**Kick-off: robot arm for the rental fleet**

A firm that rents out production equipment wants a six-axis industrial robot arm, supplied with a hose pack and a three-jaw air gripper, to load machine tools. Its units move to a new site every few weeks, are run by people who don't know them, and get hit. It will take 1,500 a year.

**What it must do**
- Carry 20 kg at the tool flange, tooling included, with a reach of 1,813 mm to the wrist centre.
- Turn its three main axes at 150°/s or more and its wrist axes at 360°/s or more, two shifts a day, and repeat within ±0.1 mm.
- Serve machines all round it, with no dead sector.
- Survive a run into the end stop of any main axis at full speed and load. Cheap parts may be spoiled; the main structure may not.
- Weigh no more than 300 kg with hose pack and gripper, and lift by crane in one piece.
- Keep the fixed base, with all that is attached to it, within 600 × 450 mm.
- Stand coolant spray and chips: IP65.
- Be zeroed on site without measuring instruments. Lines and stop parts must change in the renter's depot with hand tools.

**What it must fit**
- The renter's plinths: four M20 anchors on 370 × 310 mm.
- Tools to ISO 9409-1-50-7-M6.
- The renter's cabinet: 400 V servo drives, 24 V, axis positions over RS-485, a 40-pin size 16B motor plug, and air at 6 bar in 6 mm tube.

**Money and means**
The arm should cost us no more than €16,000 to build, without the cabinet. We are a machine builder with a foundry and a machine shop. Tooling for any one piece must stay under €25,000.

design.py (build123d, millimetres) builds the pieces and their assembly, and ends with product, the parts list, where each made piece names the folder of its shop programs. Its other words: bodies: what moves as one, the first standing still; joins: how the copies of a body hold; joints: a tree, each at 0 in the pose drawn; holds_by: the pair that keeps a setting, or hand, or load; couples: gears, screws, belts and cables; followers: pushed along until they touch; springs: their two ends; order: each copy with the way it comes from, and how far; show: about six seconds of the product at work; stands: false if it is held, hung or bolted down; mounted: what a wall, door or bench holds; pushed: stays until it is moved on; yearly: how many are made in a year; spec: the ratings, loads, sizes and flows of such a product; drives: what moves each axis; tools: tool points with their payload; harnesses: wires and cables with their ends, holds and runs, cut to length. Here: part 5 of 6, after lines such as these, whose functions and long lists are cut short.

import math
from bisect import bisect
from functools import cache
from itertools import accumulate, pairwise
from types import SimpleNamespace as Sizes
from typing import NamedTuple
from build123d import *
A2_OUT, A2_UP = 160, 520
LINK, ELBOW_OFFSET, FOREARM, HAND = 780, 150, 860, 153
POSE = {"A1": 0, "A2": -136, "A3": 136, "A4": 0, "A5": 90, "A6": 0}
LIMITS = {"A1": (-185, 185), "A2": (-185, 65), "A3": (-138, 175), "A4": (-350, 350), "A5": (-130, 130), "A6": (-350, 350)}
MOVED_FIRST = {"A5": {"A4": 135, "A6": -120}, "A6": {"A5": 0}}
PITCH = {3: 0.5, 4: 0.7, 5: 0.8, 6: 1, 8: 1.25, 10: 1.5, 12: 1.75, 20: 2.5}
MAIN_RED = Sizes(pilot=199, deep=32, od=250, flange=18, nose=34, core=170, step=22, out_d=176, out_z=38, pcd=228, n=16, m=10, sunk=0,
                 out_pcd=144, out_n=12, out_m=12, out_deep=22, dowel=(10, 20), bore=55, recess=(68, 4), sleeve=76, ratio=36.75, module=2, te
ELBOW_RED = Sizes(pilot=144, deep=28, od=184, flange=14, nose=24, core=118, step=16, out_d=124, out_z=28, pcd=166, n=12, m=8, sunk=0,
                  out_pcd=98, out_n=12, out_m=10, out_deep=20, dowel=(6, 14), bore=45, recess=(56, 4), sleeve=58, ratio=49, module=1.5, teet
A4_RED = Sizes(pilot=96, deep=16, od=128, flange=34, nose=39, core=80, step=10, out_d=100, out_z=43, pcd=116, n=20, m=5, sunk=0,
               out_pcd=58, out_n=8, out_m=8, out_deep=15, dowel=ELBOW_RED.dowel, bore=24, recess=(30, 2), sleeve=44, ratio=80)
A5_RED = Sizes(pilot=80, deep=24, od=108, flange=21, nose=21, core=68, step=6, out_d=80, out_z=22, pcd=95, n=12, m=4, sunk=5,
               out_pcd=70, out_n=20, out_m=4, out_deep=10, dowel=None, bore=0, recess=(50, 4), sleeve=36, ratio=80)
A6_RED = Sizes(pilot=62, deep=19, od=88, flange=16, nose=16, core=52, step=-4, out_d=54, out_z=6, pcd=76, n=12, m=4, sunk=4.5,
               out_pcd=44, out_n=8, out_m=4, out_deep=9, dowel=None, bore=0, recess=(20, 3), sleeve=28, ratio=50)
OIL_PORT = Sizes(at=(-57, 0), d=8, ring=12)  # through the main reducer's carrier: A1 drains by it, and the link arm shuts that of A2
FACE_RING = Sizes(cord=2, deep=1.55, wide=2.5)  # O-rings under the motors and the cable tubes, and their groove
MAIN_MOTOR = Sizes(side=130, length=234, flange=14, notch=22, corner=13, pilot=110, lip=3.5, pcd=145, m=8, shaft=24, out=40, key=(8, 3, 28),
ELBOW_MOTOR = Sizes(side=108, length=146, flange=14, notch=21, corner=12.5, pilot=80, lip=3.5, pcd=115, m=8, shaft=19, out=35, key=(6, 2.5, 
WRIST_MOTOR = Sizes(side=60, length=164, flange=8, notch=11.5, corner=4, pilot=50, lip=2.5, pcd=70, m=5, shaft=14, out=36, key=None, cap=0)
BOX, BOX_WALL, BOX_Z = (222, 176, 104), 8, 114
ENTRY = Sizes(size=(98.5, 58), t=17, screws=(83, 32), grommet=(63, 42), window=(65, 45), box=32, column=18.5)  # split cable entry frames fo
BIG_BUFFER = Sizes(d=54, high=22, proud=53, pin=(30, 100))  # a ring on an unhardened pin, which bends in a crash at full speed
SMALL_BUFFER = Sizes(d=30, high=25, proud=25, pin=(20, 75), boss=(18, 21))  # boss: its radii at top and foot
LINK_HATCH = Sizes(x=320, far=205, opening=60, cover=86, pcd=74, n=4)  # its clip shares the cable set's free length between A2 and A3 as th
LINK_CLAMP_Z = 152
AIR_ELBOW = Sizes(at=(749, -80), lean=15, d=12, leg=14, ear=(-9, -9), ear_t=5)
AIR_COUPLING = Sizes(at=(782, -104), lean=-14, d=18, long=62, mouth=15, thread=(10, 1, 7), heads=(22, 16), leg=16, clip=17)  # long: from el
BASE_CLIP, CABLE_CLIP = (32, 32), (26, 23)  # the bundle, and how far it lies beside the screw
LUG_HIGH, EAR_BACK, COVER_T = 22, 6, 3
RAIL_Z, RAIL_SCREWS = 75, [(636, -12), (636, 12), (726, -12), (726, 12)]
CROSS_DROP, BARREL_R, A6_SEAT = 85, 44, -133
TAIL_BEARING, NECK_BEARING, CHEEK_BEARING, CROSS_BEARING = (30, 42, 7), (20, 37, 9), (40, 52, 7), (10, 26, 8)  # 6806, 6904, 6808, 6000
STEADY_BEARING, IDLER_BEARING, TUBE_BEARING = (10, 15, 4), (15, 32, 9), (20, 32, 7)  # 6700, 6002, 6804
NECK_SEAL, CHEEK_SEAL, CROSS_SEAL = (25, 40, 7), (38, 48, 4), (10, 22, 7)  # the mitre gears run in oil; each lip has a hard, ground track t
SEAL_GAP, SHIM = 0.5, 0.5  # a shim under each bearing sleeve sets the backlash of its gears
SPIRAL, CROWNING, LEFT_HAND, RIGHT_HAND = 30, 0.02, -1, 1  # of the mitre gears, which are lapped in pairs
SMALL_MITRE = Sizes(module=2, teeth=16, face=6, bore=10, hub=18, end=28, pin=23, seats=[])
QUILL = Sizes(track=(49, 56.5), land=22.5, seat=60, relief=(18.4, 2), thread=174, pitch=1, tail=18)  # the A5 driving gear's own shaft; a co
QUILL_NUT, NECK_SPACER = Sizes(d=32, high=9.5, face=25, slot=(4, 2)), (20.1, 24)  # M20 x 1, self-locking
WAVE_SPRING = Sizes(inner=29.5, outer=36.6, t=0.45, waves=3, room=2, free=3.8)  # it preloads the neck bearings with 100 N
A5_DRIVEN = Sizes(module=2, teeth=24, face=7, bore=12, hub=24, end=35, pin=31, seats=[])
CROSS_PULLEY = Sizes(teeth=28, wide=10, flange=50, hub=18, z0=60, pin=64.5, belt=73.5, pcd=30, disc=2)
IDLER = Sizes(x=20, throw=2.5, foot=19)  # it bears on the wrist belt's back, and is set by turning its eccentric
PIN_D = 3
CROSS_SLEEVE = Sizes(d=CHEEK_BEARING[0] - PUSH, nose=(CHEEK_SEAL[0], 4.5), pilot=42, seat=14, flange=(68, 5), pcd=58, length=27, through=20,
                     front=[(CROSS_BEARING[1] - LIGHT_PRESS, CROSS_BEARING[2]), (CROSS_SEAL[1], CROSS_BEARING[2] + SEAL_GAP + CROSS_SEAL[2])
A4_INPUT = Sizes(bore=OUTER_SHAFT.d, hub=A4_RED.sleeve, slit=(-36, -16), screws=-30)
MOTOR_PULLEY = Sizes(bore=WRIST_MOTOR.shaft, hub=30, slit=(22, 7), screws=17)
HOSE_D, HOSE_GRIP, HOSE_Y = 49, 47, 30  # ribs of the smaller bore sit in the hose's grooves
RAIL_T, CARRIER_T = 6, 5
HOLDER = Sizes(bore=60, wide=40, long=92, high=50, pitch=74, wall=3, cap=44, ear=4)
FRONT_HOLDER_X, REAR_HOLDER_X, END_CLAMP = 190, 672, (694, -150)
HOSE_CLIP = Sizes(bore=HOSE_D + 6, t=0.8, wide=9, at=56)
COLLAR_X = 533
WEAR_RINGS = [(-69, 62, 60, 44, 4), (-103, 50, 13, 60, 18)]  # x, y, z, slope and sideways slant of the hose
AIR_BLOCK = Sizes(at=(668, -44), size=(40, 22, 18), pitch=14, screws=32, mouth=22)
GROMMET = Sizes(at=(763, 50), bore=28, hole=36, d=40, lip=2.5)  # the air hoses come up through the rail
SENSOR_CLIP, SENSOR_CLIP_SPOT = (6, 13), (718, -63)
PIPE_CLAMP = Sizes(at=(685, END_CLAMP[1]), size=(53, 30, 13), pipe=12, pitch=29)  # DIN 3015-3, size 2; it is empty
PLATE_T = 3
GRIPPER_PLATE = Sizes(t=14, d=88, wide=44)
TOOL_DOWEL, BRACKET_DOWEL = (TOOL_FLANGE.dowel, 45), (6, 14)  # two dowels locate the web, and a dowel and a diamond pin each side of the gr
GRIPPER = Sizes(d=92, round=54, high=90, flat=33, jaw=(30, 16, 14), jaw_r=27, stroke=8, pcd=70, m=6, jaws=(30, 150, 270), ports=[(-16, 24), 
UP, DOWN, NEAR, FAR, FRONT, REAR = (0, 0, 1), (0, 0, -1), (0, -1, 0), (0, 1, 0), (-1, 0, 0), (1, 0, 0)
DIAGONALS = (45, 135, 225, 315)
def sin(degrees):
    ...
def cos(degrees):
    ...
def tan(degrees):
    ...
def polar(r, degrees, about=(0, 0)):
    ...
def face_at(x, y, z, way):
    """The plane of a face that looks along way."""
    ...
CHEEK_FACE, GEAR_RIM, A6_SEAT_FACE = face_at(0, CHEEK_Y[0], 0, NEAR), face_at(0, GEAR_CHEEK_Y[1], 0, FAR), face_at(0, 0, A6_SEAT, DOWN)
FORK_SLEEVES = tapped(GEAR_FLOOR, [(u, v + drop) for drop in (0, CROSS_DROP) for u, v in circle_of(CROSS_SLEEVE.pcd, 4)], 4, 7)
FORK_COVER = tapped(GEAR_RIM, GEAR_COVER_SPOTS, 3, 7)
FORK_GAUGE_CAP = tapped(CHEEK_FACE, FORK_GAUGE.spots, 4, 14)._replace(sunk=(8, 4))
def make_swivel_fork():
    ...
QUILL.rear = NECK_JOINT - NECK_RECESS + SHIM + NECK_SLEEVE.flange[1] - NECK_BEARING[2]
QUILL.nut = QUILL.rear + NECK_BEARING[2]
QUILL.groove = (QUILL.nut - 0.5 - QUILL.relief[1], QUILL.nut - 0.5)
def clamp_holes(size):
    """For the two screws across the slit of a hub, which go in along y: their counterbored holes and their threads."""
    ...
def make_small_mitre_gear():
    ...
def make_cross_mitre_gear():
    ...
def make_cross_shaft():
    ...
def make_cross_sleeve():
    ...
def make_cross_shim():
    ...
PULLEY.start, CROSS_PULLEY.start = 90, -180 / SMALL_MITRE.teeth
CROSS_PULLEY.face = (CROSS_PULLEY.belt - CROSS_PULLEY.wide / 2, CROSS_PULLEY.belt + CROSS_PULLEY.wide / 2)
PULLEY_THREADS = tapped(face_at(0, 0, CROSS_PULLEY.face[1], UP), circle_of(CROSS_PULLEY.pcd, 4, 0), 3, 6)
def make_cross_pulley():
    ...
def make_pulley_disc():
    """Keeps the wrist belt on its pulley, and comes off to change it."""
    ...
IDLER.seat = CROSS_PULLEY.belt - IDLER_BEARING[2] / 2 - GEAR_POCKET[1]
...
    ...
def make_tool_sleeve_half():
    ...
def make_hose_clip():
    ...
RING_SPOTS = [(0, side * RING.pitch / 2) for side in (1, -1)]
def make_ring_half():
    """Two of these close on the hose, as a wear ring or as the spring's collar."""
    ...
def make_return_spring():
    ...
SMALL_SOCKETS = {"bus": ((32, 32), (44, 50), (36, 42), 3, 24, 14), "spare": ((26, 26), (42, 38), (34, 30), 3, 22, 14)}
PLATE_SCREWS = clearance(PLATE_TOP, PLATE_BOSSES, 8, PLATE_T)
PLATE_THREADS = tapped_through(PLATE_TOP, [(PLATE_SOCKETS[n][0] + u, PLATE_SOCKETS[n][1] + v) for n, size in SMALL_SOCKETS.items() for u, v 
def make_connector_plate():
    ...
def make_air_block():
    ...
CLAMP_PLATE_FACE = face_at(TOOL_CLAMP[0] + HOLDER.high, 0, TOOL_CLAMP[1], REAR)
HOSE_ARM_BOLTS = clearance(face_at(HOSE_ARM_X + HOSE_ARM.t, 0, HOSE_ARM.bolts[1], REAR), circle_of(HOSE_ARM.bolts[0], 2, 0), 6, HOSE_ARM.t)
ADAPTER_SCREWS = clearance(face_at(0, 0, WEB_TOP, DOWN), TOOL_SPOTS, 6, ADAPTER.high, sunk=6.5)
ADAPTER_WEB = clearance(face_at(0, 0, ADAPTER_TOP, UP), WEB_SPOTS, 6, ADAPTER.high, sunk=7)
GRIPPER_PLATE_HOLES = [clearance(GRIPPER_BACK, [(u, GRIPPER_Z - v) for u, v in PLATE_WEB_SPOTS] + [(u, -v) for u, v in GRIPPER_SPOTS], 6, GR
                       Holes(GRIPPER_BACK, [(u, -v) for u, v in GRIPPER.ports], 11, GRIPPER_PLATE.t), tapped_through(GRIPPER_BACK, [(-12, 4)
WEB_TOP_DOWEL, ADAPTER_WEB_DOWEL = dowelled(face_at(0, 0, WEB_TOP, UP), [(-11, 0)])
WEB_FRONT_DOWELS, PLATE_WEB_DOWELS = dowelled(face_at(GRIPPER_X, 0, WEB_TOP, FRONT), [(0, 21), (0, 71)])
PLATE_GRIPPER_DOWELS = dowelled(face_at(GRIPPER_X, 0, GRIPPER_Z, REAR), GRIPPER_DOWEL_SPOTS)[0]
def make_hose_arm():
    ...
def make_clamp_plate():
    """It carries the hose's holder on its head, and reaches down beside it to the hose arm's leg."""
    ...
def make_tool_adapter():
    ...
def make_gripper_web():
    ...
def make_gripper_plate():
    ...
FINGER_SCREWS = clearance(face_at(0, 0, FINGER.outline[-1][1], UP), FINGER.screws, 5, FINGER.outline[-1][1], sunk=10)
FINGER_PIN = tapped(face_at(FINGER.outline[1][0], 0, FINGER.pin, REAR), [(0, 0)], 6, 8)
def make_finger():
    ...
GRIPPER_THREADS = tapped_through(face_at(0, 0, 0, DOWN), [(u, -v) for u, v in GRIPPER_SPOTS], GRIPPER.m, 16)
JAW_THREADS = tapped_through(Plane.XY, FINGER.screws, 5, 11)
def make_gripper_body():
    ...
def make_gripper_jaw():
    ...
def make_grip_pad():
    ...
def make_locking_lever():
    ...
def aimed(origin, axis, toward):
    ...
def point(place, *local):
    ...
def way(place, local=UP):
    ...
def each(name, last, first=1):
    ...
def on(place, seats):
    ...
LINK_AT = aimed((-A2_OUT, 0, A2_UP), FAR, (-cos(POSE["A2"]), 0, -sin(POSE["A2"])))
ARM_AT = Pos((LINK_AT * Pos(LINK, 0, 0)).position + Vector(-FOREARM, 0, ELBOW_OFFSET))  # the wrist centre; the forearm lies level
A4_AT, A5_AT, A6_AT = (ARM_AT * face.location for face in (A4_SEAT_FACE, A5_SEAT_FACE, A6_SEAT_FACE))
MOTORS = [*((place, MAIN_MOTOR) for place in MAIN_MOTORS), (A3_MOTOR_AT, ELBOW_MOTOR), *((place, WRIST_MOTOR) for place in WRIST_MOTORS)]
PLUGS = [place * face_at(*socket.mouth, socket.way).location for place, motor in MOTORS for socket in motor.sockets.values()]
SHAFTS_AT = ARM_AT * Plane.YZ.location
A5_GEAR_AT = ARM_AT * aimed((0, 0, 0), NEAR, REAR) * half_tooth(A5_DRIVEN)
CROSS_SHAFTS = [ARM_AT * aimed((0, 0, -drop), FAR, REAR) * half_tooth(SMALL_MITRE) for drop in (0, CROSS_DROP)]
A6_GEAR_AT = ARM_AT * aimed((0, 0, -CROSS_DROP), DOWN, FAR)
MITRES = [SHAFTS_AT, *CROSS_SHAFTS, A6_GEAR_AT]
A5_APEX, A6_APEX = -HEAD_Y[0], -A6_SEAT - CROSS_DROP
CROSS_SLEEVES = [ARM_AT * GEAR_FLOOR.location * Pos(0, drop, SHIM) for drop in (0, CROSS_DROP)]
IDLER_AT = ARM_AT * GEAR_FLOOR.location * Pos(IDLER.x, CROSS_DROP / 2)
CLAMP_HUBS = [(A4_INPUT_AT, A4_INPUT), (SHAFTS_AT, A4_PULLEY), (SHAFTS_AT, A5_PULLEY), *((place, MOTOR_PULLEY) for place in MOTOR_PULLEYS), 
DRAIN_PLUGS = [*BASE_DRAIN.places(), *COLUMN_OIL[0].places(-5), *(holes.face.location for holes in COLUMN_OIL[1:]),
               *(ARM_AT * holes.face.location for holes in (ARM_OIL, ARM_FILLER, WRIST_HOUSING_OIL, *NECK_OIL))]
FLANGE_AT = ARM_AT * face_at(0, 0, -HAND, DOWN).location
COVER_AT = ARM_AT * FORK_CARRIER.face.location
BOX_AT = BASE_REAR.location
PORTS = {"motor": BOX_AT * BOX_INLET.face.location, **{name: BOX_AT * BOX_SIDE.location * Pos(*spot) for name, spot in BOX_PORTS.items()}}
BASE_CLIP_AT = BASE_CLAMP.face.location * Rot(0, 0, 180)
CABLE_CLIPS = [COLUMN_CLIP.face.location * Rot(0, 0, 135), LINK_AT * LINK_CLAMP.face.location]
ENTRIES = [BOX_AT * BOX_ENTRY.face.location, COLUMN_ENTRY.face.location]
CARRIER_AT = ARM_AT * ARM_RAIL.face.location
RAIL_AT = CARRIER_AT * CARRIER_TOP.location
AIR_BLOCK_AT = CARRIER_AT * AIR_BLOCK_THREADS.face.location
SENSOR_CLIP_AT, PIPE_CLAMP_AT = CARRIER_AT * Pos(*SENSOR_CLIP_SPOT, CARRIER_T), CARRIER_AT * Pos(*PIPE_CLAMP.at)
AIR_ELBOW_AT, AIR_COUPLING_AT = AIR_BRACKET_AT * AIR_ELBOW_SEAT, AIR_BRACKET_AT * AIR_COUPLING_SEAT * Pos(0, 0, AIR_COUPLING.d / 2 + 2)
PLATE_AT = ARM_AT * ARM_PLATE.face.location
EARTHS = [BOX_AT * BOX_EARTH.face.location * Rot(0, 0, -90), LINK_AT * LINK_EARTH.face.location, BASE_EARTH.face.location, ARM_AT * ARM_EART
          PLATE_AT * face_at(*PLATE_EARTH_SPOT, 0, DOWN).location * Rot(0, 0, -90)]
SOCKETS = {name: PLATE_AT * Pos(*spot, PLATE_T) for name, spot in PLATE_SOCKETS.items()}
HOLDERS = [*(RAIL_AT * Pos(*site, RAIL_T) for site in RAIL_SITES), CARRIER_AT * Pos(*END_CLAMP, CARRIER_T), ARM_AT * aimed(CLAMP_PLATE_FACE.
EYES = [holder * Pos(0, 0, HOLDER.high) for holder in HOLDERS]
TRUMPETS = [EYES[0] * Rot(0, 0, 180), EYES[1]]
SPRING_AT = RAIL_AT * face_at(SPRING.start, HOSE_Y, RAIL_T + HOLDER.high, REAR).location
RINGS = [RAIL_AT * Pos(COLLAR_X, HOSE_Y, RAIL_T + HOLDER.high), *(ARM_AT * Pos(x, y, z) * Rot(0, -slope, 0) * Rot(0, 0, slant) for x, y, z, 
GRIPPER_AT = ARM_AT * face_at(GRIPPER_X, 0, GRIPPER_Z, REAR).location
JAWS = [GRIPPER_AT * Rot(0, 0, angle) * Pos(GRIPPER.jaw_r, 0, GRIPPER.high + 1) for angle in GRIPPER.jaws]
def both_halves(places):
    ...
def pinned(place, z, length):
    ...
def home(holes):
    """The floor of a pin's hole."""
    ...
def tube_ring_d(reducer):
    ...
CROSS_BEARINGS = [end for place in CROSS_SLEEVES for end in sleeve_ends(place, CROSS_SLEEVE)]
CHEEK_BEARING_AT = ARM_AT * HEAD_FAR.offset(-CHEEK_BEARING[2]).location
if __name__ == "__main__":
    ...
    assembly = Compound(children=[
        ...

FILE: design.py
        A5_AT * reducer_case(A5_RED, A5_GAUGE_WAY),  # A5 reducer case-1
        A5_AT * reducer_output(A5_RED),  # A5 reducer output-1
        A5_GEAR_AT * Pos(0, 0, A5_APEX) * reducer_stub_input(A5_RED, A5_DRIVEN, A5_APEX),  # A5 reducer input-1
        *[place * cap_screw(4, 25) for place in on(A5_AT, reducer_flange(A5_RED).seats())],  # A5 case screw
        CHEEK_BEARING_AT * bearing_ring(CHEEK_BEARING, False),  # Cheek bearing outer-1
        CHEEK_BEARING_AT * bearing_ring(CHEEK_BEARING, True),  # Cheek bearing inner-1
        ARM_AT * make_swivel_fork(),  # Swivel fork-1
        ARM_AT * FORK_GAUGE_CAP.seats()[0] * cap_screw(4, 10),  # Gauge screw-1
        COVER_AT * make_wrist_cover(),  # Wrist cover-1
        *[place * cap_screw(4, 25) for place in on(COVER_AT, COVER_SCREWS.seats())],  # Wrist cover screw
        *[place * make_small_mitre_gear() for place in (SHAFTS_AT, A6_GEAR_AT)],  # Small mitre gear
        *[place * make_cross_mitre_gear() for place in CROSS_SHAFTS],  # Cross mitre gear
        *[place * make_cross_shaft() for place in CROSS_SHAFTS],  # Cross shaft
        *[place * make_cross_pulley() for place in CROSS_SHAFTS],  # Cross pulley
        *[place * PULLEY_THREADS.face.location * make_pulley_disc() for place in CROSS_SHAFTS],  # Pulley disc
        *[seat * cap_screw(3, 8) for place in CROSS_SHAFTS for seat in on(place, PULLEY_THREADS.places(CROSS_PULLEY.disc))],  # Disc screw
        ARM_AT * aimed((0, CROSS_PULLEY.belt, 0), FAR, DOWN) * belt_on(CROSS_PULLEY, CROSS_DROP, IDLER),  # Wrist belt-1
        IDLER_AT * make_idler_eccentric(),  # Idler eccentric-1
        IDLER_AT * IDLER_HOLES[0].seats()[0] * cap_screw(5, 35),  # Idler screw-1
        IDLER_AT * Pos(0, 0, IDLER.seat) * bearing_ring(IDLER_BEARING, False),  # Idler bearing outer-1
        IDLER_AT * Pos(0, 0, IDLER.seat) * bearing_ring(IDLER_BEARING, True),  # Idler bearing inner-1
        *[pinned(place, z, CROSS_PULLEY.hub) * ring_of(1.8, PIN_D, CROSS_PULLEY.hub) for z, places in ((SMALL_MITRE.pin, MITRES), (CROSS_PULLEY.pin, CROSS_SHAFTS)) for place in places],  # Spring pin
        *[place * make_cross_sleeve() for place in CROSS_SLEEVES],  # Cross sleeve
        *[place * Pos(0, 0, -SHIM) * make_cross_shim() for place in CROSS_SLEEVES],  # Cross shim
        *[place * cap_screw(4, 12) for place in on(ARM_AT, FORK_SLEEVES.places(SHIM + CROSS_SLEEVE.flange[1]))],  # Cross sleeve screw
        *[place * bearing_ring(CROSS_BEARING, False) for place in CROSS_BEARINGS],  # Cross bearing outer
        *[place * bearing_ring(CROSS_BEARING, True) for place in CROSS_BEARINGS],  # Cross bearing inner
        ARM_AT * GEAR_RIM.location * make_gear_cover(),  # Gear cover-1
        *[place * cap_screw(3, 10) for place in on(ARM_AT, FORK_COVER.places(COVER_T))],  # Gear cover screw
        A6_AT * reducer_case(A6_RED, A6_MARK),  # A6 reducer case-1
        A6_AT * reducer_output(A6_RED),  # A6 reducer output-1
        A6_GEAR_AT * Pos(0, 0, A6_APEX) * reducer_stub_input(A6_RED, SMALL_MITRE, A6_APEX),  # A6 reducer input-1
        *[place * cap_screw(4, 20) for place in on(A6_AT, reducer_flange(A6_RED).seats())],  # A6 case screw
        FLANGE_AT * make_tool_flange(),  # Tool flange-1
        *[place * cap_screw(4, 16) for place in on(FLANGE_AT, FLANGE_SCREWS.seats())],  # Flange screw
        FLANGE_AT * FLANGE_DOWEL.places(-FLANGE_T)[0] * dowel(*TOOL_DOWEL),  # Tool dowel-1
        ARM_AT * make_hose_arm(),  # Hose arm-1
        ARM_AT * CLAMP_PLATE_FACE.location * make_clamp_plate(),  # Clamp plate-1
        *[place * cap_screw(6, 12) for place in on(ARM_AT, HOSE_ARM_BOLTS.seats())],  # Clamp plate screw
        ARM_AT * make_tool_adapter(),  # Tool adapter-1
        *[place * cap_screw(6, 25) for place in on(ARM_AT, ADAPTER_SCREWS.seats())],  # Adapter screw
        ARM_AT * make_gripper_web(),  # Gripper web-1
        ARM_AT * make_gripper_plate(),  # Gripper plate-1
        *[ARM_AT * home(holes) * dowel(*BRACKET_DOWEL) for holes in (WEB_TOP_DOWEL, WEB_FRONT_DOWELS, PLATE_GRIPPER_DOWELS)],  # Bracket dowel
        *[ARM_AT * holes.places(-holes.depth)[1] * Rot(0, 0, turn) * diamond_pin(*BRACKET_DOWEL) for holes, turn in ((WEB_FRONT_DOWELS, 90), (PLATE_GRIPPER_DOWELS, 0))],  # Diamond pin
        *[place * cap_screw(6, 20) for place in on(ARM_AT, ADAPTER_WEB.seats() + GRIPPER_PLATE_HOLES[0].seats())],  # Bracket screw
        ARM_AT * GRIPPER_PLATE_HOLES[2].places()[0] * make_locking_lever(),  # Locking lever-1
        GRIPPER_AT * make_gripper_body(),  # Gripper body-1
        *[place * make_gripper_jaw() for place in JAWS],  # Gripper jaw
        *[place * make_finger() for place in JAWS],  # Finger
        *[place * cap_screw(5, 20) for jaw in JAWS for place in on(jaw, FINGER_SCREWS.seats())],  # Finger screw
        *[jaw * FINGER_PIN.places()[0] * make_grip_pad() for jaw in JAWS],  # Grip pad
        CARRIER_AT * make_rail_carrier(),  # Rail carrier-1
        RAIL_AT * make_dress_rail(),  # Dress rail-1
        *[place * cap_screw(6, 20) for place in on(RAIL_AT, RAIL_HOLES.seats())],  # Rail screw
        *[place * cap_screw(8, 16) for place in on(RAIL_AT, RAIL_JOINT.seats())],  # Rail joint screw
        RAIL_AT * Pos(*GROMMET.at) * make_rail_grommet(),  # Rail grommet-1
        SENSOR_CLIP_AT * p_clip(*SENSOR_CLIP),  # Sensor clip-1
        SENSOR_CLIP_AT * Pos(0, 0, 2) * cap_screw(6, 8),  # Sensor clip screw-1
        PIPE_CLAMP_AT * make_pipe_clamp(),  # Pipe clamp-1
        PIPE_CLAMP_AT * Pos(0, 0, CARRIER_T) * cap_screw(8, 30),  # Pipe clamp screw-1
        PIPE_CLAMP_AT * face_at(0, 0, -PIPE_CLAMP.size[2], DOWN).location * hex_nut(8, 13, 6.8),  # Pipe clamp nut-1
        AIR_BLOCK_AT * make_air_block(),  # Air block-1
        *[place * cap_screw(4, 25) for place in on(CARRIER_AT, AIR_BLOCK_THREADS.places(AIR_BLOCK.size[2]))],  # Air block screw
        *[place * make_holder_foot() for place in HOLDERS],  # Holder foot
        *[place * make_holder_cap() for place in EYES],  # Holder cap
        *[eye * Pos(*spot, HOLDER.ear) * cap_screw(5, 60) for eye in EYES for spot in HOLDER_SPOTS],  # Holder screw
        *[place * make_trumpet_half() for place in both_halves(TRUMPETS)],  # Trumpet half
        *[place * make_end_sleeve_half() for place in both_halves(EYES[2:3])],  # End sleeve half
        *[place * make_tool_sleeve_half() for place in both_halves(EYES[3:])],  # Tool sleeve half
        EYES[3] * face_at(HOSE_CLIP.at, 0, 0, REAR).location * make_hose_clip(),  # Hose clip-1
        *[place * make_ring_half() for place in both_halves(RINGS)],  # Ring half
        *[place * Pos(*RING_SPOTS[0], 3) * tapping_screw() for place in both_halves(RINGS)],  # Ring screw
        SPRING_AT * make_return_spring(),  # Return spring-1
        PLATE_AT * make_connector_plate(),  # Connector plate-1
        *[place * cap_screw(8, 16) for place in on(PLATE_AT, PLATE_SCREWS.seats())],  # Plate screw
        SOCKETS["sensor"] * make_sensor_socket(),  # Sensor socket-1
        SOCKETS["sensor"] * Pos(0, 0, 10) * make_sensor_plug(),  # Sensor plug-1
        SOCKETS["power"] * make_power_socket(),  # Power socket-1
        SOCKETS["sensor"] * Pos(0, 0, -PLATE_T) * lock_nut(16, 19),  # Sensor socket nut-1
        SOCKETS["power"] * Pos(0, 0, -PLATE_T) * lock_nut(25, 30),  # Power socket nut-1
        SOCKETS["bus"] * flanged_socket(*SMALL_SOCKETS["bus"]),  # Bus socket-1
        SOCKETS["spare"] * make_spare_socket(),  # Spare socket-1
        *[place * cap_screw(3, 8) for place in on(PLATE_AT, PLATE_THREADS.places(4))],  # Socket screw
    ])


# ================================================================ wiring
# The control cabinet is left out; all rails come from it, through the connector box.
#   3 x 400 V from six servo drivers: motor inlet to A1 and A2 (6 A, 18 A peak, 1.5 mm2), A3 (3 A, 9 A peak, 0.75 mm2), A4 to A6 (1.4 A, 4 A peak, 0.5 mm2)
#   Earth: the motor inlet's earth bar to the earth screws in the connector box, the base and the link arm, and the arm to the connector plate; a core of each motor cable earths its motor, and with it the column or the arm
#   Screens: those of the motor cables lie on the inlet's screen bar and in the plugs' shells; those of the resolver cables reach the connector box through the board's screws; that of the fieldbus lies on the shells at both ends
#   Pairs: excitation, sine, cosine and winding sensor each have a twisted pair (DIN 47100 colours); the fieldbus is a 100 ohm star quad
#   24 V from the drivers' brake outputs, 0.8 A at most a brake: two cores of each motor cable; the cabinet's stop button cuts drivers and brakes
#   24 V, 0.3 A and RS-485: data inlet to the resolver board, which feeds and reads the six resolvers and winding sensors, each by a cable of its own
#   24 V, 0.2 A from the cabinet's inputs: sensor inlet to the connector plate, and through the dress pack to the gripper's two jaw sensors
#   Fieldbus for the user's tool: bus inlet to the bus socket on the connector plate
#   Air at 6 bar from the cell's valve: two air inlets to the fittings on the air bracket, on to the air block, and through the dress pack to the gripper
AXES = list(POSE)
PLUG_COPIES = each("M23 plug", 6) + each("M17 plug", 6)
MOTOR_COPIES = [*each("Main motor", 2), "Elbow motor-1", *each("Wrist motor", 3)]
MOTOR_CABLES = [(1.5, 9, 6)] * 2 + [(0.75, 7.6, 3)] + [(0.5, 6.8, 1.4)] * 3  # mm2, across, amps
MOTOR_CORES = [("U", "black"), ("V", "brown"), ("W", "grey"), ("PE", "green-yellow"), ("BRAKE+", "red 0.5 mm2"), ("BRAKE-", "blue 0.5 mm2"), ("SCREEN", "screen")]
RESOLVER_CORES = [("EXC", "white"), ("SINP{}", "green"), ("COSP{}", "grey"), ("TEMP{}", "blue"), ("SCREEN", "screen"), ("GND", "brown"), ("SINN{}", "yellow"), ("COSN{}", "pink"), ("GND", "red")]
MOTOR_CONTACTS = [net for net, colour in MOTOR_CORES if net not in ("PE", "SCREEN")]  # pins 1 to 30 of the insert, five to an axis
SENSOR_CORES = [[net, str(pin), str(pin), colour, 0.2] for pin, (net, colour) in enumerate([("TOOL 24V", "brown"), ("JAWS OPEN", "white"), ("TOOL 0V", "blue"), ("JAWS SHUT", "black")], 1)]
BUS_CORES = [*([net, str(pin), str(pin), colour, 0.02] for pin, (net, colour) in enumerate([("TD+", "yellow"), ("RD+", "white"), ("TD-", "orange"), ("RD-", "blue")], 1)),  # M12 D-coded
             ["SCREEN", "5", "5", "screen", 0]]  # the fifth contact is the shell
AIR, AIR_COLOURS = {"a": -1, "b": 1}, ("blue", "grey")
HOSE_Z = RAIL_Z + CARRIER_T + RAIL_T + HOLDER.high


def arm(*points):
    return [point(ARM_AT, p) for p in points]


def link(*points):
    return [point(LINK_AT, p) for p in points]

def box(*points):
    return [point(BOX_AT, p) for p in points]


def end(copy, by, place, local, out, **more):
    return {"on": copy, "by": by, "at": point(place, local), "out": way(place, out), **more}


def clip_hold(copy, place, size):
    return {"by": copy, "at": point(place, 0, -size[1], size[0] / 2 + 2), "along": way(place, REAR), "after": copy}


def earth_end(k):
    return end(f"Earth screw-{k}", "ring M5", EARTHS[k - 1], (0, 0, EARTH_WASHER[2]), REAR, row=way(EARTHS[k - 1]))


def motor_ends(k):
    return {f"{AXES[k]} {name}": end(MOTOR_COPIES[k], f"M{socket.plug[2]} {len((MOTOR_CORES, RESOLVER_CORES)[n])}", PLUGS[2 * k + n], (0, 0, socket.plug[1]), UP, drawn=PLUG_COPIES[2 * k + n], keyed="label and length")
            for n, (name, socket) in enumerate(MOTORS[k][1].sockets.items())}


def insert_pin(k, net):
    return str(len(MOTOR_CONTACTS) * k + MOTOR_CONTACTS.index(net) + 1) if net in MOTOR_CONTACTS else f"{net}{k + 1}"


def insert_pins():
    """The 40 contacts, and the clamps on the earth bar and on the screen bar."""
    size, (along, across), columns = MOTOR_INSERT, MOTOR_INSERT.pitch, MOTOR_INSERT.pins // MOTOR_INSERT.rows
    contacts = {str(k + 1): (along * (k // size.rows - (columns - 1) / 2), across * (k % size.rows - (size.rows - 1) / 2), size.back) for k in range(size.pins)}
    clamps = {f"{net}{k + 1}": (along * (k - 3.5), y, size.back - size.bar[1]) for net, y in zip(("PE", "SCREEN"), size.bars) for k in range(8)}
    return {pin: point(PORTS["motor"], spot) for pin, spot in (contacts | clamps).items()}


def entry_hold(copy, place):
    return {"by": copy, "at": point(place, 0, 0, ENTRY.t / 2), "along": way(place), "after": copy}


def motor_cables(k):
    axis, (mm2, d, amps) = AXES[k], MOTOR_CABLES[k]
    return [{"kind": f"6x{mm2} screened torsion robot cable 600 V", "d": d, "from": "motors", "to": f"{axis} power",
             "cores": [[f"{axis} {net}" if load else net, insert_pin(k, net), str(pin), colour, load]
                       for pin, ((net, colour), load) in enumerate(zip(MOTOR_CORES, (amps, amps, amps, 0, 0.8, 0.8, 0)), 1)]},
            {"kind": "4x2x0.14 screened twisted-pair torsion robot cable", "d": 5.9, "from": f"{axis} board", "to": f"{axis} resolver",
             "cores": [[net.format(k + 1), str(pin), str(pin), colour, 0.03] for pin, (net, colour) in enumerate(RESOLVER_CORES, 1)]}]


def hoses(first, second, colours):
    return [{"kind": f"{colour} PU hose 6x4", "d": 6, "from": f"{first} {n}", "to": f"{second} {n}"} for n, colour in zip(AIR, colours)]


def bracket_ends(port):
    """The inlets (0) or the outlets (1) of the two fittings on the air bracket."""
    elbow = AIR_ELBOW_AT * face_at(0, 0, AIR_ELBOW.d / 2 + 1, (NEAR, FRONT)[port]).location
    return {"bracket a": end("Air elbow-1", "fitting", elbow, (0, 0, AIR_ELBOW.leg), UP),
            "bracket b": end(("Air coupling-1", "Air fitting-1")[port], "fitting", AIR_COUPLING_AT * AIR_COUPLING.ports[port].location, (0, 0, AIR_COUPLING.leg), UP)}


def block_ends(out):
    return {f"block {n}": end("Air block-1", "fitting", AIR_BLOCK_AT, (side * AIR_BLOCK.pitch / 2, out[1] * AIR_BLOCK.mouth, AIR_BLOCK.size[2] / 2), out) for n, side in AIR.items()}


# It is made up and tested on the bench, drawn in plug by plug, and clipped with each axis at the middle of its range, so that it twists equally both ways.
# From clip to clip its cables lie loose and greased, with no braid or tie, so that each turns about its own core along the whole run; they are rated for 360 degrees a metre.
CABLE_SET = {
    "name": "Cable set", "after": "M17 plug-6",
    "ends": {"motors": end("Motor insert-1", "ferrule", PORTS["motor"], (0, 0, MOTOR_INSERT.back), DOWN, pins=insert_pins(), after="Earth screw-1"),
             **{f"{axis} board": {"board": "Resolver board-1", "ref": f"J{k}", "keyed": "label", "after": "Earth screw-1"} for k, axis in enumerate(AXES, 1)},
             **{name: what for k in range(6) for name, what in motor_ends(k).items()},
             **{f"{name} inlet": end(f"{name.title()} inlet-1", f"M12 {len(cores)}", PORTS[name], (0, 0, -BOX_WALL - 8), DOWN, keyed="A and D coding", after="Earth screw-1")
                for name, cores in (("sensor", SENSOR_CORES), ("bus", BUS_CORES))},
             "bus socket": end("Bus socket-1", "solder", SOCKETS["bus"], (0, 0, -SMALL_SOCKETS["bus"][-1]), DOWN, fitted_in_place=True),
             "sensor socket": end("Sensor socket-1", "solder", SOCKETS["sensor"], (0, 0, -PLATE_T - 8), DOWN, fitted_in_place=True), "link earth": earth_end(2), "base earth": earth_end(3),
             **{f"inlet {n}": end(f"Air inlet-{k}", "fitting", PORTS[f"air {n}"], (0, 0, -BOX_WALL - 8), DOWN, after="Earth screw-1") for k, n in enumerate(AIR, 1)},
             **bracket_ends(0)},
    "holds": {"base": clip_hold("Base clip-1", BASE_CLIP_AT, BASE_CLIP), "link": clip_hold("Cable clip-2", CABLE_CLIPS[1], CABLE_CLIP),
              "column": clip_hold("Cable clip-1", CABLE_CLIPS[0], CABLE_CLIP),
              "box": entry_hold("Box grommet-1", ENTRIES[0]), "window": entry_hold("Column grommet-1", ENTRIES[1]), "throat": {"at": (0, 0, 318), "along": UP},
              "elbow": {"tie": "Cable bracket-1", "at": point(ARM_AT, 720, 1, -122), "along": (-1, 0, 0.2)},
              "air": {"at": point(ARM_AT, 778, -96, -53), "along": REAR}, "wrist motors": {"at": point(ARM_AT, 930, -80, -66), "along": REAR}},
    "runs": [
        {"via": ["motors", 150, "box"], "cover": "ties"}, *([name, length, "box"] for name, length in {"sensor inlet": 140, "bus inlet": 135, "inlet a": 130, "inlet b": 130}.items()),
        *([f"{axis} board", length, "box"] for axis, length in zip(AXES, (185, 175, 170, 170, 175, 190))),
        ["box", 79, "base"], ["box", 95, "base earth"],
        ["base", 980, (60, 10, 62), (30, 90, 44), (-50, 118, 36), (-122, 40, 32), (-96, -84, 36), (-20, -118, 60), (52, -84, 110), (40, -20, 160), (4, 0, 210), (0, 0, 260), "throat"],
        ["throat", 89, "column"], ["throat", 107, (-5, -2, 346), (-22, -16, 372), "window"],
        ["window", 385, (-34, -100, 380), (-10, -156, 370), (50, -160, 368), (95, -100, 364), (102, -40, 385), "A1 power"],
        ["window", 335, (-30, -96, 384), (-4, -128, 386), (40, -124, 386), (66, -80, 392), (66, -30, 436), "A1 resolver"],
        ["window", 420, (-36, -100, 378), (-18, -166, 362), (36, -160, 380), (50, -100, 404), (30, -66, 446), (17, -96, 488), "A2 power"],
        ["window", 215, (-30, -90, 384), (-8, -114, 396), (16, -116, 420), (17, -146, 452), "A2 resolver"],
        ["column", 690, (-66, -10, 420), (-105, -18, 440), (-142, -26, 486), (-158, 16, 518), (-A2_OUT, 120, A2_UP), *link((24, 0, 182), (110, 0, 184), (220, -9, 172)), "link"],
        ["link", 745, *link((480, 0, 158), (600, 6, 156), (726, 0, 168), (776, 0, 128)), *arm((FOREARM, 80, -ELBOW_OFFSET), (854, 14, -ELBOW_OFFSET), (800, -14, -144)), "elbow"],
        ["elbow", 235, *arm((676, -30, -118), (676, -88, -150), (708, -116, -164)), "A3 power"], ["elbow", 190, *arm((686, -28, -122), (694, -80, -152)), "A3 resolver"],
        {"via": ["elbow", 232, *arm((670, -22, -100), (686, -78, -66), (750, -96, -53)), "air"], "cover": "sleeve"}, {"via": ["air", 155, *arm((850, -90, -60)), "wrist motors"], "cover": "sleeve"},
        *(["wrist motors", length, name] for name, length in {"A4 power": 115, "A4 resolver": 120, "A5 power": 190, "A5 resolver": 210, "A6 power": 140, "A6 resolver": 160}.items()),
        ["link", 95, *link((LINK_HATCH.x + 50, 2, LINK_CLAMP_Z + 10)), "link earth"], ["elbow", 185, *arm((660, -20, -100), (632, -60, -76)), "bus socket"],
        ["elbow", 215, *arm((640, -20, -96), (590, -60, -78)), "sensor socket"],
        ["air", 174, *arm((810, -92, -64), (822, -86, -88), (809, -80, -112), (785, -76, -119), (762, -64, -112)), "bracket a"],
        ["air", 158, *arm((815, -94, -60), (834, -82, -90), (822, -64, -126)), "bracket b"],
    ],
    "cables": [*(cable for k in range(6) for cable in motor_cables(k)), *hoses("inlet", "bracket", AIR_COLOURS),
               {"kind": "4x0.25 torsion robot cable", "d": 4.8, "from": "sensor inlet", "to": "sensor socket", "cores": SENSOR_CORES},
               {"kind": "2x2x0.14 screened Cat5e torsion robot cable", "d": 5.6, "from": "bus inlet", "to": "bus socket", "cores": BUS_CORES}],
    "wires": [["PE", "motors.PE7", "link earth.1", "1.5 mm2 flex green-yellow"], ["PE", "motors.PE8", "base earth.1", "2.5 mm2 flex green-yellow"]],
}
DATA_LEAD = {
    "name": "Data lead", "after": "Board screw-1",
    "ends": {"inlet": end("Data inlet-1", "lead", PORTS["data"], (0, 0, -BOX_WALL - 8), DOWN), "board": {"board": "Resolver board-1", "ref": "J7"}},
    "runs": [{"via": ["inlet", 75, "board"], "cover": "twisted"}],
    "wires": [[net, f"inlet.{pin}", f"board.{pin}", f"AWG22 {colour}", 0.3] for pin, (net, colour) in enumerate([("+24V", "red"), ("GND", "black"), ("BUS_A", "white"), ("BUS_B", "blue")], 1)],
}
EARTH_LEAD = {
    "name": "Earth lead", "after": "Earth screw-1",
    "ends": {"inlet": end("Motor insert-1", "ferrule", PORTS["motor"], (-31, MOTOR_INSERT.bars[0], MOTOR_INSERT.back - MOTOR_INSERT.bar[1]), DOWN), "earth": earth_end(1)},
    "runs": [["inlet", 70, "earth"]],
    "wires": [["PE", "inlet.1", "earth.1", "2.5 mm2 green-yellow"]],
}
PLATE_LEAD = {
    "name": "Plate earth lead", "after": "Plate screw-1",
    "ends": {"arm": earth_end(4), "plate": earth_end(5)},
    "runs": [{"via": ["plate", 276, *arm((715, -112, -56), (730, -112, -41), (780, -110, -40), (830, -106, -42), (868, -88, -47), (878, -60, -62)), "arm"], "dressed": True}],
    "wires": [["PE", "arm.1", "plate.1", "2.5 mm2 flex green-yellow"]],
}
SUPPLY_HOSES = {
    "name": "Supply hoses", "after": "Air block screw-2",
    "ends": {**bracket_ends(1), **block_ends(FAR)},
    "holds": {"tie": {"tie": "Cable bracket-1", "at": point(ARM_AT, 689, -8, -82), "along": FAR}},
    "runs": [["bracket a", 76, *arm((702, -42, -86)), "tie"], ["bracket b", 118, *arm((735, -58, -68), (700, -42, -77)), "tie"],
             *(["tie", 395 + 8 * side, *arm((708, 58, -68), (744 + 4 * side, 92, -10), (760 + 4 * side, 84, 50), (763 + 4 * side, 50, 84), (756 + 4 * side, 4, 98), (728, -36 - 6 * side, 93)), f"block {n}"]
               for n, side in AIR.items())],
    "cables": hoses("bracket", "block", AIR_COLOURS),
}
# The hose follows the whole range of A4 or of A6, but about one turn of both together: the cell's program must not wind them to opposite ends at once.
DRESS_PACK = {
    "name": "Dress pack", "after": "Plate screw-1",
    "ends": {"plate": end("Sensor socket-1", "M12 4", SOCKETS["sensor"] * Pos(0, 0, 10) * SENSOR_EXIT.location, (0, 0, 0), UP, drawn="Sensor plug-1"),
             "sensors": end("Gripper body-1", "M8 4", GRIPPER_AT, (*GRIPPER.ports[1], -GRIPPER_PLATE.t - 8), DOWN),
             **block_ends(NEAR),
             **{f"gripper {n}": end("Gripper body-1", "fitting", GRIPPER_AT, (*GRIPPER.ports[1 + side], -GRIPPER_PLATE.t - 8), DOWN) for n, side in AIR.items()}},
    "holds": {"rail": clip_hold("Sensor clip-1", SENSOR_CLIP_AT, SENSOR_CLIP), "fixed": {"by": "End sleeve half-1", "at": EYES[2].position, "along": (1, 0, -0.2)},
              "tool": {"by": "Tool sleeve half-1", "at": point(EYES[3], 56, 0, 0), "along": DOWN}},
    "runs": [
        ["plate", 438, *arm((620, -150, -28), (659, -150, -14), (709, -150, -30), (765, -150, -43), (807, -146, -23), (822, -132, 22), (802, -100, 69), (760, -79, 87)), "rail",
         275, *arm((640, -74, 88), (596, -104, 108), (626, -146, 128)), "fixed"],
        *([f"block {n}", 245 - 6 * side, *arm((606, -50 - 6 * side, 92), (584, -96, 108), (612, -141, 127)), "fixed"] for n, side in AIR.items()),
        {"via": ["fixed", 1780, *arm((800, -156, 118), (920, -146, 98), (995, -60, 91), (920, 30, 106), (800, 36, 126), (REAR_HOLDER_X, HOSE_Y, HOSE_Z), (COLLAR_X, HOSE_Y, HOSE_Z),
                                  (FRONT_HOLDER_X, HOSE_Y, HOSE_Z), (70, 38, 117), (-5, 56, 93), *(ring[:3] for ring in WEAR_RINGS), (-138, 16, -56)), "tool"], "cover": "conduit 37"},
        ["tool", 120, "sensors"], *(["tool", 145, f"gripper {n}"] for n in AIR),
    ],
    "cables": [*hoses("block", "gripper", ("white", "white")), {"kind": "grey 4x0.34 robot cable", "d": 6.5, "from": "plate", "to": "sensors", "cores": SENSOR_CORES}],
}
HARNESSES = [CABLE_SET, DATA_LEAD, EARTH_LEAD, PLATE_LEAD, SUPPLY_HOSES, DRESS_PACK]


# ================================================================ product
ORANGE, BLACK = "#f4500f paint", "#161616 paint"
IRON, ALLOY, SHEET_ALLOY, BAR_ALLOY, GEAR_STEEL, MILD = "ductile iron", "aluminium A356", "aluminium 5052-H32", "aluminium 6061-T6", "case-hardening steel 16MnCr5", "mild steel S235"


def made(material, finish, *names):
    return {name: {"folder": name.lower().replace(" ", "_"), "material": material, "finish": finish} for name in names}


def bought(what, material, finish, grams, threads=None):
    return {"bought": what, "material": material, "finish": finish, "grams": grams, **({"threads": threads} if threads else {})}


def stud(m, length, pitch=None, male=True):
    return [{"male": male, "d": m, "pitch": pitch or PITCH[m], "from": [0, 0, 0], "to": [0, 0, -length]}]


def air_thread(male):
    (m, pitch, long), mouth = AIR_COUPLING.thread, AIR_COUPLING.mouth
    return [{"male": male, "d": m, "pitch": pitch, "from": [0, mouth, 0], "to": [0, mouth - long - (0 if male else 2 * pitch), 0]}]


def coupling_thread(mouth, out, plug, male=True):
    return {"male": male, "d": plug[2], "pitch": 1, "from": mouth, "to": Vector(mouth) + Vector(out) * (COUPLING_NUT + (not male))}


def screws(finish, sizes):
    return {f"{name} screw": {"bought": f"ISO4762 {size}", "finish": finish} for name, size in sizes.items()}


def servo(name, what, motor, grams):
    return {name: bought(what, "aluminium", "#242426 paint", 0.24 * grams, [coupling_thread(*socket) for socket in motor.sockets.values()]),
            f"{name} stator": bought(what, "steel", "copper", 0.4 * grams),
            f"{name} brake": bought(what, "steel", "grey steel", 0.12 * grams), f"{name} resolver": bought(what, "steel", "brass", 0.03 * grams),
            f"{name} rotor": bought(what, "steel", "bright steel", 0.21 * grams, motor.key and rotor_thread(motor).threads()),
            **({f"{name} cap": bought(what, "aluminium", "aluminium", 30)} if motor.cap else {})}


def reducer(name, parts, what, size, grams, finish=ORANGE, threads=None):
    return {f"{name} case": bought(what, "alloy steel", finish, 0.4 * grams),
            f"{name} {parts[0]}": bought(what, "alloy steel", "grey steel", 0.5 * grams, reducer_output_holes(size).threads()),
            f"{name} {parts[1]}": bought(what, "alloy steel", "bright steel", 0.1 * grams, threads)}


def one(*names, k=1):
    return [f"{name}-{k}" for name in names]


def motor_parts(name, k):
    """All of a motor but its rotor."""
    return one(name, *(f"{name} {part}" for part in ("stator", "brake", "resolver", "cap") if f"{name} {part}" in PIECES), k=k)


def whole_motor(name, k):
    return [*motor_parts(name, k), f"{name} rotor-{k}"]


def whole_reducer(name, k=1):
    return [f"{piece}-{k}" for piece in PIECES if piece.startswith(name + " reducer")]


def hinge(name, carrier, moves, place, axis=None, **more):
    return {"name": name, "type": "hinge", "on": carrier, "moves": moves, "at": place.position, "axis": axis or way(place), **more}


def robot_axis(name, carrier, moves, place, axis):
    first = {"after": {other: angle - POSE[other] for other, angle in MOVED_FIRST[name].items()}} if name in MOVED_FIRST else {}
    return hinge(name, carrier, moves, place, axis, range=[end - POSE[name] for end in LIMITS[name]], **first)


def spinner(name, carrier, place, axis):
    return hinge(name, carrier, name, place, axis)


def geared(follows, drive, ratio, *between, **more):
    return {"follows": follows, "drive": drive, "ratio": ratio, "between": between, **more}


def put(copies, side=None, travel=60, **more):
    return {"put": [copies] if isinstance(copies, str) else copies, **({"from": side, "travel": travel} if side else {}), **more}


def group(name, side, travel, *steps, **more):
    return [{"group": name, "steps": steps}, put("@" + name, side, travel, **more)]


def into_mesh(place, gear, hand):
    """A spiral gear turns as it slides into its mate."""
    mean_d = gear.module * gear.teeth - gear.face * sin(45)
    return {"lead": hand * round(math.pi * mean_d / cos(45) / tan(SPIRAL)), "at": place.position}


def pocketed(name, size, length):
    """Screws that are laid into their four pockets and pushed home."""
    return [put(each(name, (k + 1) * size.n, k * size.n + 1), path=[[length + 1, 0, 0], [0, *polar(40, angle)]]) for k, angle in enumerate(DIAGONALS)]


def bearing(name, k=1):
    return one(f"{name} bearing outer", f"{name} bearing inner", k=k)


def hub_screws(k):
    return each("Hub screw", 2 * k, 2 * k - 1)


def clamp_hub(k):
    return put(hub_screws(k), way(CLAMP_HUBS[k - 1][0], FAR))


def plugs(last, first):
    return [put(f"Drain plug-{k}", way(DRAIN_PLUGS[k - 1]), 30) for k in range(first, last + 1)]


def main_drive(axis, name, k, side, screws_, *on_pinion):
    back = [-v for v in side]
    return [*group(f"{axis} motor", side, 130, put(whole_motor(name, k)), put(f"{name.split()[0]} pilot O ring-{k}", back),
                   *group(f"{axis} pinion", back, 60, put(f"{axis} pinion-1"), *on_pinion), put(f"{axis} pinion screw-1", back, 100)), put(screws_, side, 240)]


def tube_steps(name, k, side):
    back = [-v for v in side]
    return group(f"{name} cable tube {k}", side, 120, put(f"{name} cable tube-{k}"), put(f"{name} tube O ring-{k}", back, 120), put(f"{name} tube bush-{2 * k - 1}", side), put(f"{name} tube bush-{2 * k}", back))


def cross_drive(k):
    place = CROSS_SHAFTS[k - 1]
    across = way(place, FAR)
    return group(f"cross drive {k}", FAR, 90, put(f"Cross sleeve-{k}"), put(f"Shaft lip seal-{k}", NEAR),
                 *group(f"cross shaft {k}", FAR, 60, put(f"Cross shaft-{k}"), put(bearing("Cross", 2 * k), FAR)),  # each bearing goes on from its own end, under a dolly that backs both rings
                 put(bearing("Cross", 2 * k - 1), NEAR), put(f"Cross mitre gear-{k}", NEAR),
                 put(f"Spring pin-{k + 1}", across), put(f"Cross pulley-{k}", FAR), put(f"Spring pin-{k + 4}", across), **into_mesh(place, SMALL_MITRE, RIGHT_HAND))


def holder_steps(k, insert, first, side):
    return [put(f"Holder foot-{k}", side), put(f"{insert}-{first}", side), put(f"{insert}-{first + 1}", side), put(f"Holder cap-{k}", side), put(each("Holder screw", 2 * k, 2 * k - 1), side, 110)]


def ring_steps(k):
    up, down = way(RINGS[k - 1]), way(RINGS[k - 1], DOWN)
    steps = put(f"Ring half-{2 * k - 1}"), put(f"Ring half-{2 * k}", up), put(f"Ring screw-{2 * k - 1}", down), put(f"Ring screw-{2 * k}", up)
    return group(f"ring {k}", REAR if k == 1 else up, 60, *steps)


GRIPPER_UNIT = "three-jaw centric gripper with double-acting air cylinder, size 80, 8 mm a jaw, 1000 N at 6 bar, with jaw sensor 24 V"
ENTRY_UNIT = "split cable entry frame size 10, with gasket and slit grommet, IP65"
# Screws are class 10.9, set with thread lock; ball bearings are greased for life, with C3 play, and those of the wrist shafts have gap seals for 20000 rpm; the foundry supplies the A356 castings of the links in temper T6.
PIECES = {
    **made(IRON, BLACK, "Base"), **made(IRON, ORANGE, "Column"), **made(ALLOY, BLACK, "Connector box"),
    **made(ALLOY, ORANGE, "Link arm", "Arm housing", "Wrist housing", "Forearm", "Neck", "Swivel fork"),
    **made(SHEET_ALLOY, ORANGE, "Shoulder cover", "Elbow cover", "Clamp cover", "Belt cover", "Gear cover"), **made(SHEET_ALLOY, "aluminium", "Pulley disc"), **made(BAR_ALLOY, ORANGE, "Wrist cover"),
    **made(GEAR_STEEL, "bright steel", "A1 pinion", "A2 pinion", "A3 pinion", "Small mitre gear", "A5 driving gear", "A5 driven gear"),
    **made("alloy steel 42CrMo4", "bright steel", "Outer shaft", "Middle shaft", "Inner shaft", "Cross shaft", "Tool flange"),
    **made("steel C45", "bright steel", "Main cable tube", "Elbow cable tube", "Coupling", "Idler eccentric"), **made("steel C45", "blackened steel", "Finger"),
    **made("alloy steel 42CrMo4", "blackened steel", "Stop block"), **made("TPU", "black rubber", "Stop buffer"), **made("structural steel S355", "zinc steel", "Stop keeper"),
    **made("aluminium 7075-T6", "aluminium", "A4 pulley", "A5 pulley", "Cross pulley"),
    **made(BAR_ALLOY, "aluminium", "Neck sleeve"), **made("steel C45", "bright steel", "Cross sleeve"), **made(BAR_ALLOY, "aluminium", "Tool adapter", "Gripper web", "Gripper plate"),
    **made(SHEET_ALLOY, BLACK, "Sole cover"), **made(MILD, BLACK, "Dress rail", "Connector plate"), **made(MILD, "zinc steel", "Hose arm", "Cable bracket"), **made("spring steel", "grey steel", "Return spring"),
    **made("PA6", "#1c1c1c plastic", "Holder foot", "Holder cap", "Trumpet half", "End sleeve half", "Tool sleeve half", "Ring half"),
    **made("FR4", "green", "Resolver board"), **made("stainless steel 304", "bright steel", "Neck shim", "Cross shim"),
    **made(GEAR_STEEL, "bright steel", "Cross mitre gear"), **made("steel C45", "bright steel", "Neck spacer"), **made("aluminium 7075-T6", "aluminium", "Shaft muff"),
    **made("PA6", "black plastic", "Main tube bush", "Elbow tube bush"), **made(SHEET_ALLOY, BLACK, "Box lid"),
    **made(MILD, BLACK, "Rail carrier"), **made(MILD, "zinc steel", "Clamp plate", "Air bracket"),
    **servo("Main motor", "AC servo motor 130, 400 V, 3 kW, 9.5 N m at 3000 rpm, 4500 rpm at most, with 20 N m brake 24 V, shaft seal, resolver and thermal protector", MAIN_MOTOR, 10000),
    **servo("Elbow motor", "AC servo motor 108, 400 V, 1.3 kW, 4.1 N m at 3000 rpm, 4500 rpm at most, with 9 N m brake 24 V, shaft seal, resolver and thermal protector", ELBOW_MOTOR, 5400),
    **servo("Wrist motor", "AC servo motor 60, 400 V, 0.6 kW, 1.4 N m at 4000 rpm, 6000 rpm at most, with 2 N m brake 24 V, resolver and thermal protector", WRIST_MOTOR, 1900),
    **reducer("Main reducer", ("carrier", "gear"), "hollow cycloidal reducer size 120, 36.75 to 1, 1176 N m, with output bearings and centre gear", MAIN_RED, 19500),
    **reducer("Elbow reducer", ("carrier", "gear"), "hollow cycloidal reducer size 42, 49 to 1, 412 N m, with output bearings and centre gear", ELBOW_RED, 8200),
    **reducer("A4 reducer", ("output", "input"), "strain wave reducer, oil-filled high-torque hollow unit 25, 80 to 1, 82 N m, 7500 rpm, with crossed roller bearing for 450 N m", A4_RED, 3400,
              threads=clamp_holes(A4_INPUT)[1].threads()),
    **reducer("A5 reducer", ("output", "input"), "strain wave reducer, oil-filled high-torque shaft unit 25, 80 to 1, 82 N m, 7500 rpm, with crossed roller bearing", A5_RED, 1700),
    **reducer("A6 reducer", ("output", "input"), "strain wave reducer, shaft unit 20, 50 to 1, 25 N m, with crossed roller bearing", A6_RED, 850),
    **{f"{name} bearing {ring}": {"bought": what} for name, what in (("Tube", "BEARING 6804"), ("Cross", "BEARING 6000"), ("Locating", "BEARING 6000"), ("Idler", "BEARING 6002")) for ring in ("outer", "inner")},
    **{f"{name} bearing {ring}": bought(f"thin section bearing {what}", "bearing steel", "ground steel", grams)
       for names, what, grams in ((("Tail", "A3 pinion"), "30 x 42 x 7, radial, 2.9 kN", 13), (("Cheek", "A2 pinion"), "40 x 52 x 7, radial, 3.4 kN", 16), (("Steady",), "10 x 15 x 4, radial, 0.85 kN", 1),
                                  (("Neck",), "20 x 37 x 9, radial, 6.4 kN", 18))
       for name in names for ring in ("outer", "inner")},
    "Circlip": {**bought("external circlip DIN 471 10 x 1", "spring steel", "blackened steel", 0.3), "flexible": True},
    "Tube circlip": {**bought("external circlip DIN 471 20 x 1.2", "spring steel", "blackened steel", 1.3), "flexible": True},
    "Wave spring": {**bought(f"wave spring washer for a 37 mm ball bearing, {WAVE_SPRING.free} free, 100 N at {WAVE_SPRING.room}", "spring steel", "blackened steel", 1.3), "flexible": True},
    "Quill nut": bought("self-locking slotted shaft nut GUK M20x1", "steel", "zinc steel", 26, [{"male": False, "d": NECK_BEARING[0], "pitch": QUILL.pitch, "from": [0, 0, 0], "to": [0, 0, QUILL_NUT.high]}]),
    "Main lip seal": bought("rotary shaft seal 55 x 68 x 8, type AS, fkm", "rubber FKM", "black rubber", 22),
    "Elbow lip seal": bought("rotary shaft seal 45 x 55 x 7, type AS, fkm", "rubber FKM", "black rubber", 12),
    **{f"{name} lip seal": bought("rotary shaft seal {} x {} x {}, type A, fkm".format(*size), "rubber FKM", "black rubber", 5) for name, size in (("Neck", NECK_SEAL), ("Cheek", CHEEK_SEAL), ("Shaft", CROSS_SEAL))},
    "Main O ring": bought("O-ring 194 x 2.5, nbr", "rubber NBR", "black rubber", 4), "Elbow O ring": bought("O-ring 139 x 2.5, nbr", "rubber NBR", "black rubber", 3),
    **{f"{name} O ring": {"bought": f"ORING {d:g}x{FACE_RING.cord}"}
       for name, d in (("Main pilot", MAIN_MOTOR.pilot), ("Elbow pilot", ELBOW_MOTOR.pilot), ("Main tube", tube_ring_d(MAIN_RED)), ("Elbow tube", tube_ring_d(ELBOW_RED)), ("Port", OIL_PORT.ring))},
    "Oil plug": bought("screw plug DIN908 M12x1.5, steel, hexagon socket 6", "steel", ORANGE, 12, stud(12, 12, 1.5)),
    "Drain plug": bought("taper screw plug DIN906 M12x1.5, steel, hexagon socket 6", "steel", ORANGE, 6, stud(12, 10, 1.5)),
    "Fixture plug": bought("ribbed rubber plug for a 9 mm hole, 12 long, nbr", "rubber NBR", "black rubber", 1),
    "Stop pin": bought("hardened dowel pin 20 m6 x 40, steel, ISO 8734", "hardened steel", "ground steel", 98),
    **{name: {"bought": "ISO2338 {}x{}".format(*size)}
       for name, size in (("A2 stop pin", BIG_BUFFER.pin), ("A3 stop pin", SMALL_BUFFER.pin), ("Main dowel", MAIN_RED.dowel), ("Small dowel", ELBOW_RED.dowel),
                          ("Tool dowel", TOOL_DOWEL), ("Bracket dowel", BRACKET_DOWEL))},
    "Diamond pin": bought("diamond locating pin {} x {}, hardened and ground".format(*BRACKET_DOWEL), "hardened steel", "ground steel", 2.6),
    "A2 buffer": bought("polyurethane bush 30 x 54 x 22, 95 Shore A", "polyurethane", "black rubber", 42), "A3 buffer": bought("polyurethane bush 20 x 30 x 25, 95 Shore A", "polyurethane", "black rubber", 12),
    **{f"{name} washer": bought(f"hardened plain washer {m}, 300 HV", "hardened steel", "blackened steel", grams) for name, m, grams in (("Main carrier", 12, 6.3), ("Elbow carrier", 10, 3.6), ("Forearm", 8, 1.8))},
    "Earth lock washer": bought("serrated lock washer DIN 6798 A 5.3", "spring steel", "zinc steel", 0.3), "Bond lock washer": bought("serrated lock washer DIN 6798 A 8.4", "spring steel", "zinc steel", 0.8),
    "Earth nut": {"bought": "ISO4032 M5"}, "Ring screw": {"bought": "TAPPING 2.9x13"},
    "Spring pin": bought("slotted spring pin ISO 8752 3 x 18, heavy duty", "spring steel", "blackened steel", 0.6),
    "Long spring pin": bought("slotted spring pin ISO 8752 3 x 24, heavy duty", "spring steel", "blackened steel", 0.8),
    "Motor pulley": bought("timing pulley HTD 5M, 30 teeth, 9 mm belt, one flange, clamp hub 14", "aluminium", "aluminium", 70, clamp_holes(MOTOR_PULLEY)[1].threads()),
    "Belt": {**bought("timing belt round-tooth 5 mm, 9 wide, endless, 280 long, 56 teeth", "rubber", "black rubber", 10), "flexible": True},
    "Wrist belt": {**bought("timing belt round-tooth 5 mm, 9 wide, endless, 320 long, 64 teeth", "rubber", "black rubber", 11), "flexible": True},
    "Rail grommet": {**bought("open rubber grommet, bore 28, for a 36 mm hole in a 6 mm panel", "rubber", "black rubber", 7), "flexible": True},
    "Pipe clamp": bought("half shell of a twin pipe clamp DIN 3015-3, size 2, for 12 mm pipes", "PP", "#5c7a3c plastic", 10), "Pipe clamp nut": {"bought": "ISO4032 M8"},
    "Sensor clip": bought("rubber-lined P-clip 6", "steel", "zinc steel", 8), "Base clip": bought("rubber-lined P-clip 32", "steel", "zinc steel", 22), "Cable clip": bought("rubber-lined P-clip 26", "steel", "zinc steel", 18),
    "Hose clip": bought("worm drive hose clip DIN 3017 40-60, 9 wide", "steel", "zinc steel", 20),
    "Motor inlet": bought("heavy-duty connector, bulkhead housing 16B with two locking levers and gasket", "aluminium", "grey paint", 190, INSERT_THREADS.threads()),
    "Motor insert": bought("heavy-duty connector, 40-pin crimp insert 16B with earth and screen bar, 500 V 16 A", "PC", "grey plastic", 110),
    "Bus inlet": bought("M12 panel feed-through with O-ring, D-coded, screened, 4 pins", "brass", "nickel", 30, stud(16, 16, 1.5)),
    "Entry frame": bought(ENTRY_UNIT, "PA6", "black plastic", 50), "Box grommet": bought(ENTRY_UNIT, "rubber", "black rubber", 35), "Column grommet": bought(ENTRY_UNIT, "rubber", "black rubber", 45),
    "Lid seal": bought(f"sponge rubber cord {LID_SEAL.cord}, nbr, endless", "foam", "black rubber", 3),
    "Data inlet": bought("M23 panel socket with O-ring, 12 pins", "brass", "nickel", 60, stud(20, 16, 1.5)), "Sensor inlet": bought("M12 panel feed-through with O-ring, A-coded, 4 pins", "brass", "nickel", 30, stud(16, 16, 1.5)),
    "Air inlet": bought("push-in bulkhead fitting with O-ring, for 6 mm tube", "brass", "nickel", 16, stud(12, 16, 1.5)), "Air block": bought("twin push-in coupling block for 6 mm tube", "aluminium", "aluminium", 55),
    "Air elbow": bought("push-in elbow union with fixing ear, for 6 mm tube", "PBT", "black plastic", 7), "Coupling clip": bought("rubber-lined P-clip 18", "steel", "zinc steel", 14),
    "Air coupling": bought("quick coupling NW 5 with M10x1 port and swivel push-in elbow for 6 mm tube", "brass", "nickel", 85, air_thread(False)),
    "Air fitting": bought("swivel push-in elbow fitting M10x1, for 6 mm tube", "brass", "nickel", 25, air_thread(True)),

    "Sensor socket": bought("M12 panel feed-through, 4 pins with solder cups", "brass", "nickel", 35, [*stud(16, 11, 1.5), coupling_thread((0, 0, 10), UP, M12_PLUG)]),
    "Power socket": bought("M23 panel socket with sealing cap", "brass", "nickel", 110, stud(25, 11, 1.5)), "Bus socket": bought("square screened fieldbus panel socket with cover and solder cups", "PA6", "black plastic", 60),
    **{f"{name} nut": bought(f"hex lock nut M{m}x1.5", "brass", "nickel", m * m / 90, stud(m, 3, 1.5, False)) for name, m in (("Sensor socket", 16), ("Power socket", 25))},
    "Spare socket": bought("flanged panel socket with round cap", "PA6", "black plastic", 40),
    **{name: bought(what, "zinc", "nickel", grams, [coupling_thread((0, 0, 0), UP, plug, False)])
       for name, what, plug, grams in (("M23 plug", "M23 servo plug", M23_PLUG, 110), ("M17 plug", "M17 servo plug", M17_PLUG, 55), ("Sensor plug", "M12 angled plug, 4 pins", M12_PLUG, 25))},
    "Gripper body": bought(GRIPPER_UNIT, "aluminium", "#8a8262 paint", 900, GRIPPER_THREADS.threads()), "Gripper jaw": bought(GRIPPER_UNIT, "steel", "grey steel", 60, JAW_THREADS.threads()),
    "Grip pad": bought("hardened gripper pad 16 with M6 stud", "steel", "bright steel", 11, stud(6, 8)),
    "Locking lever": bought("clamping lever with ball knob, M8 stud", "steel", "blackened steel", 70, stud(8, 12)),
    **screws(ORANGE, {"Wrist housing": "M6x25", "A4 case": "M5x45", "Neck": "M5x20", "A5 case": "M4x25", "Wrist cover": "M4x25", "Gear cover": "M3x10", "Link cover": "M4x10", "Belt cover": "M4x10", "Gauge": "M4x10"}),
    **screws("blackened steel", {"Main case": "M10x35", "Main carrier": "M12x40", "Elbow case": "M8x30", "Elbow carrier": "M10x35", "A1 pinion": "M8x20", "A2 pinion": "M8x70",
                                 "A3 pinion": "M6x80", "Forearm": "M8x25", "Neck sleeve": "M4x16", "Cross sleeve": "M4x12", "Disc": "M3x8", "Flange": "M4x16", "Finger": "M5x20", "Hub": "M3x12", "Idler": "M5x35"}),
    **screws("zinc steel", {"Keeper": "M8x25", "Sole cover": "M4x10", "Bond": "M8x16", "Insert": "M3x8", "Box": "M6x20", "Lid": "M5x16", "Entry": "M5x25", "Board": "M3x8", "Earth": "M5x10", "Inlet": "M4x10", "Clip": "M6x12", "Cable bracket": "M5x10", "Main motor": "M8x25", "Elbow motor": "M8x30", "Wrist motor": "M5x16", "A6 case": "M4x20",
                            "Adapter": "M6x25", "Bracket": "M6x20", "Rail": "M6x20", "Rail joint": "M8x16", "Sensor clip": "M6x8", "Pipe clamp": "M8x30", "Air block": "M4x25", "Holder": "M5x60", "Plate": "M8x16", "Socket": "M3x8",
                            "Clamp plate": "M6x12", "Air bracket": "M6x12", "Air elbow": "M3x8"}),
}

BODIES = {
    "base": one("Base", "Main reducer carrier", "Main cable tube", "Main tube O ring"),
    "stop block": one("Stop block"),
    "column": [*one("Column", "Stop pin"), *each("A2 stop pin", 2), *each("A2 buffer", 2), *each("Main pilot O ring", 2), *each("Main reducer case", 2), *each("Main O ring", 2), *each("Main lip seal", 2), *each("Main case screw", 32),
               *motor_parts("Main motor", 1), *motor_parts("Main motor", 2), *each("Main motor screw", 8), *each("Drain plug", 5, 2), "A2 pinion bearing outer-1", *each("M23 plug", 4),
               "Entry frame-2", "Column grommet-1", *each("Entry screw", 8, 5), "Cable clip-1", "Clip screw-2"],
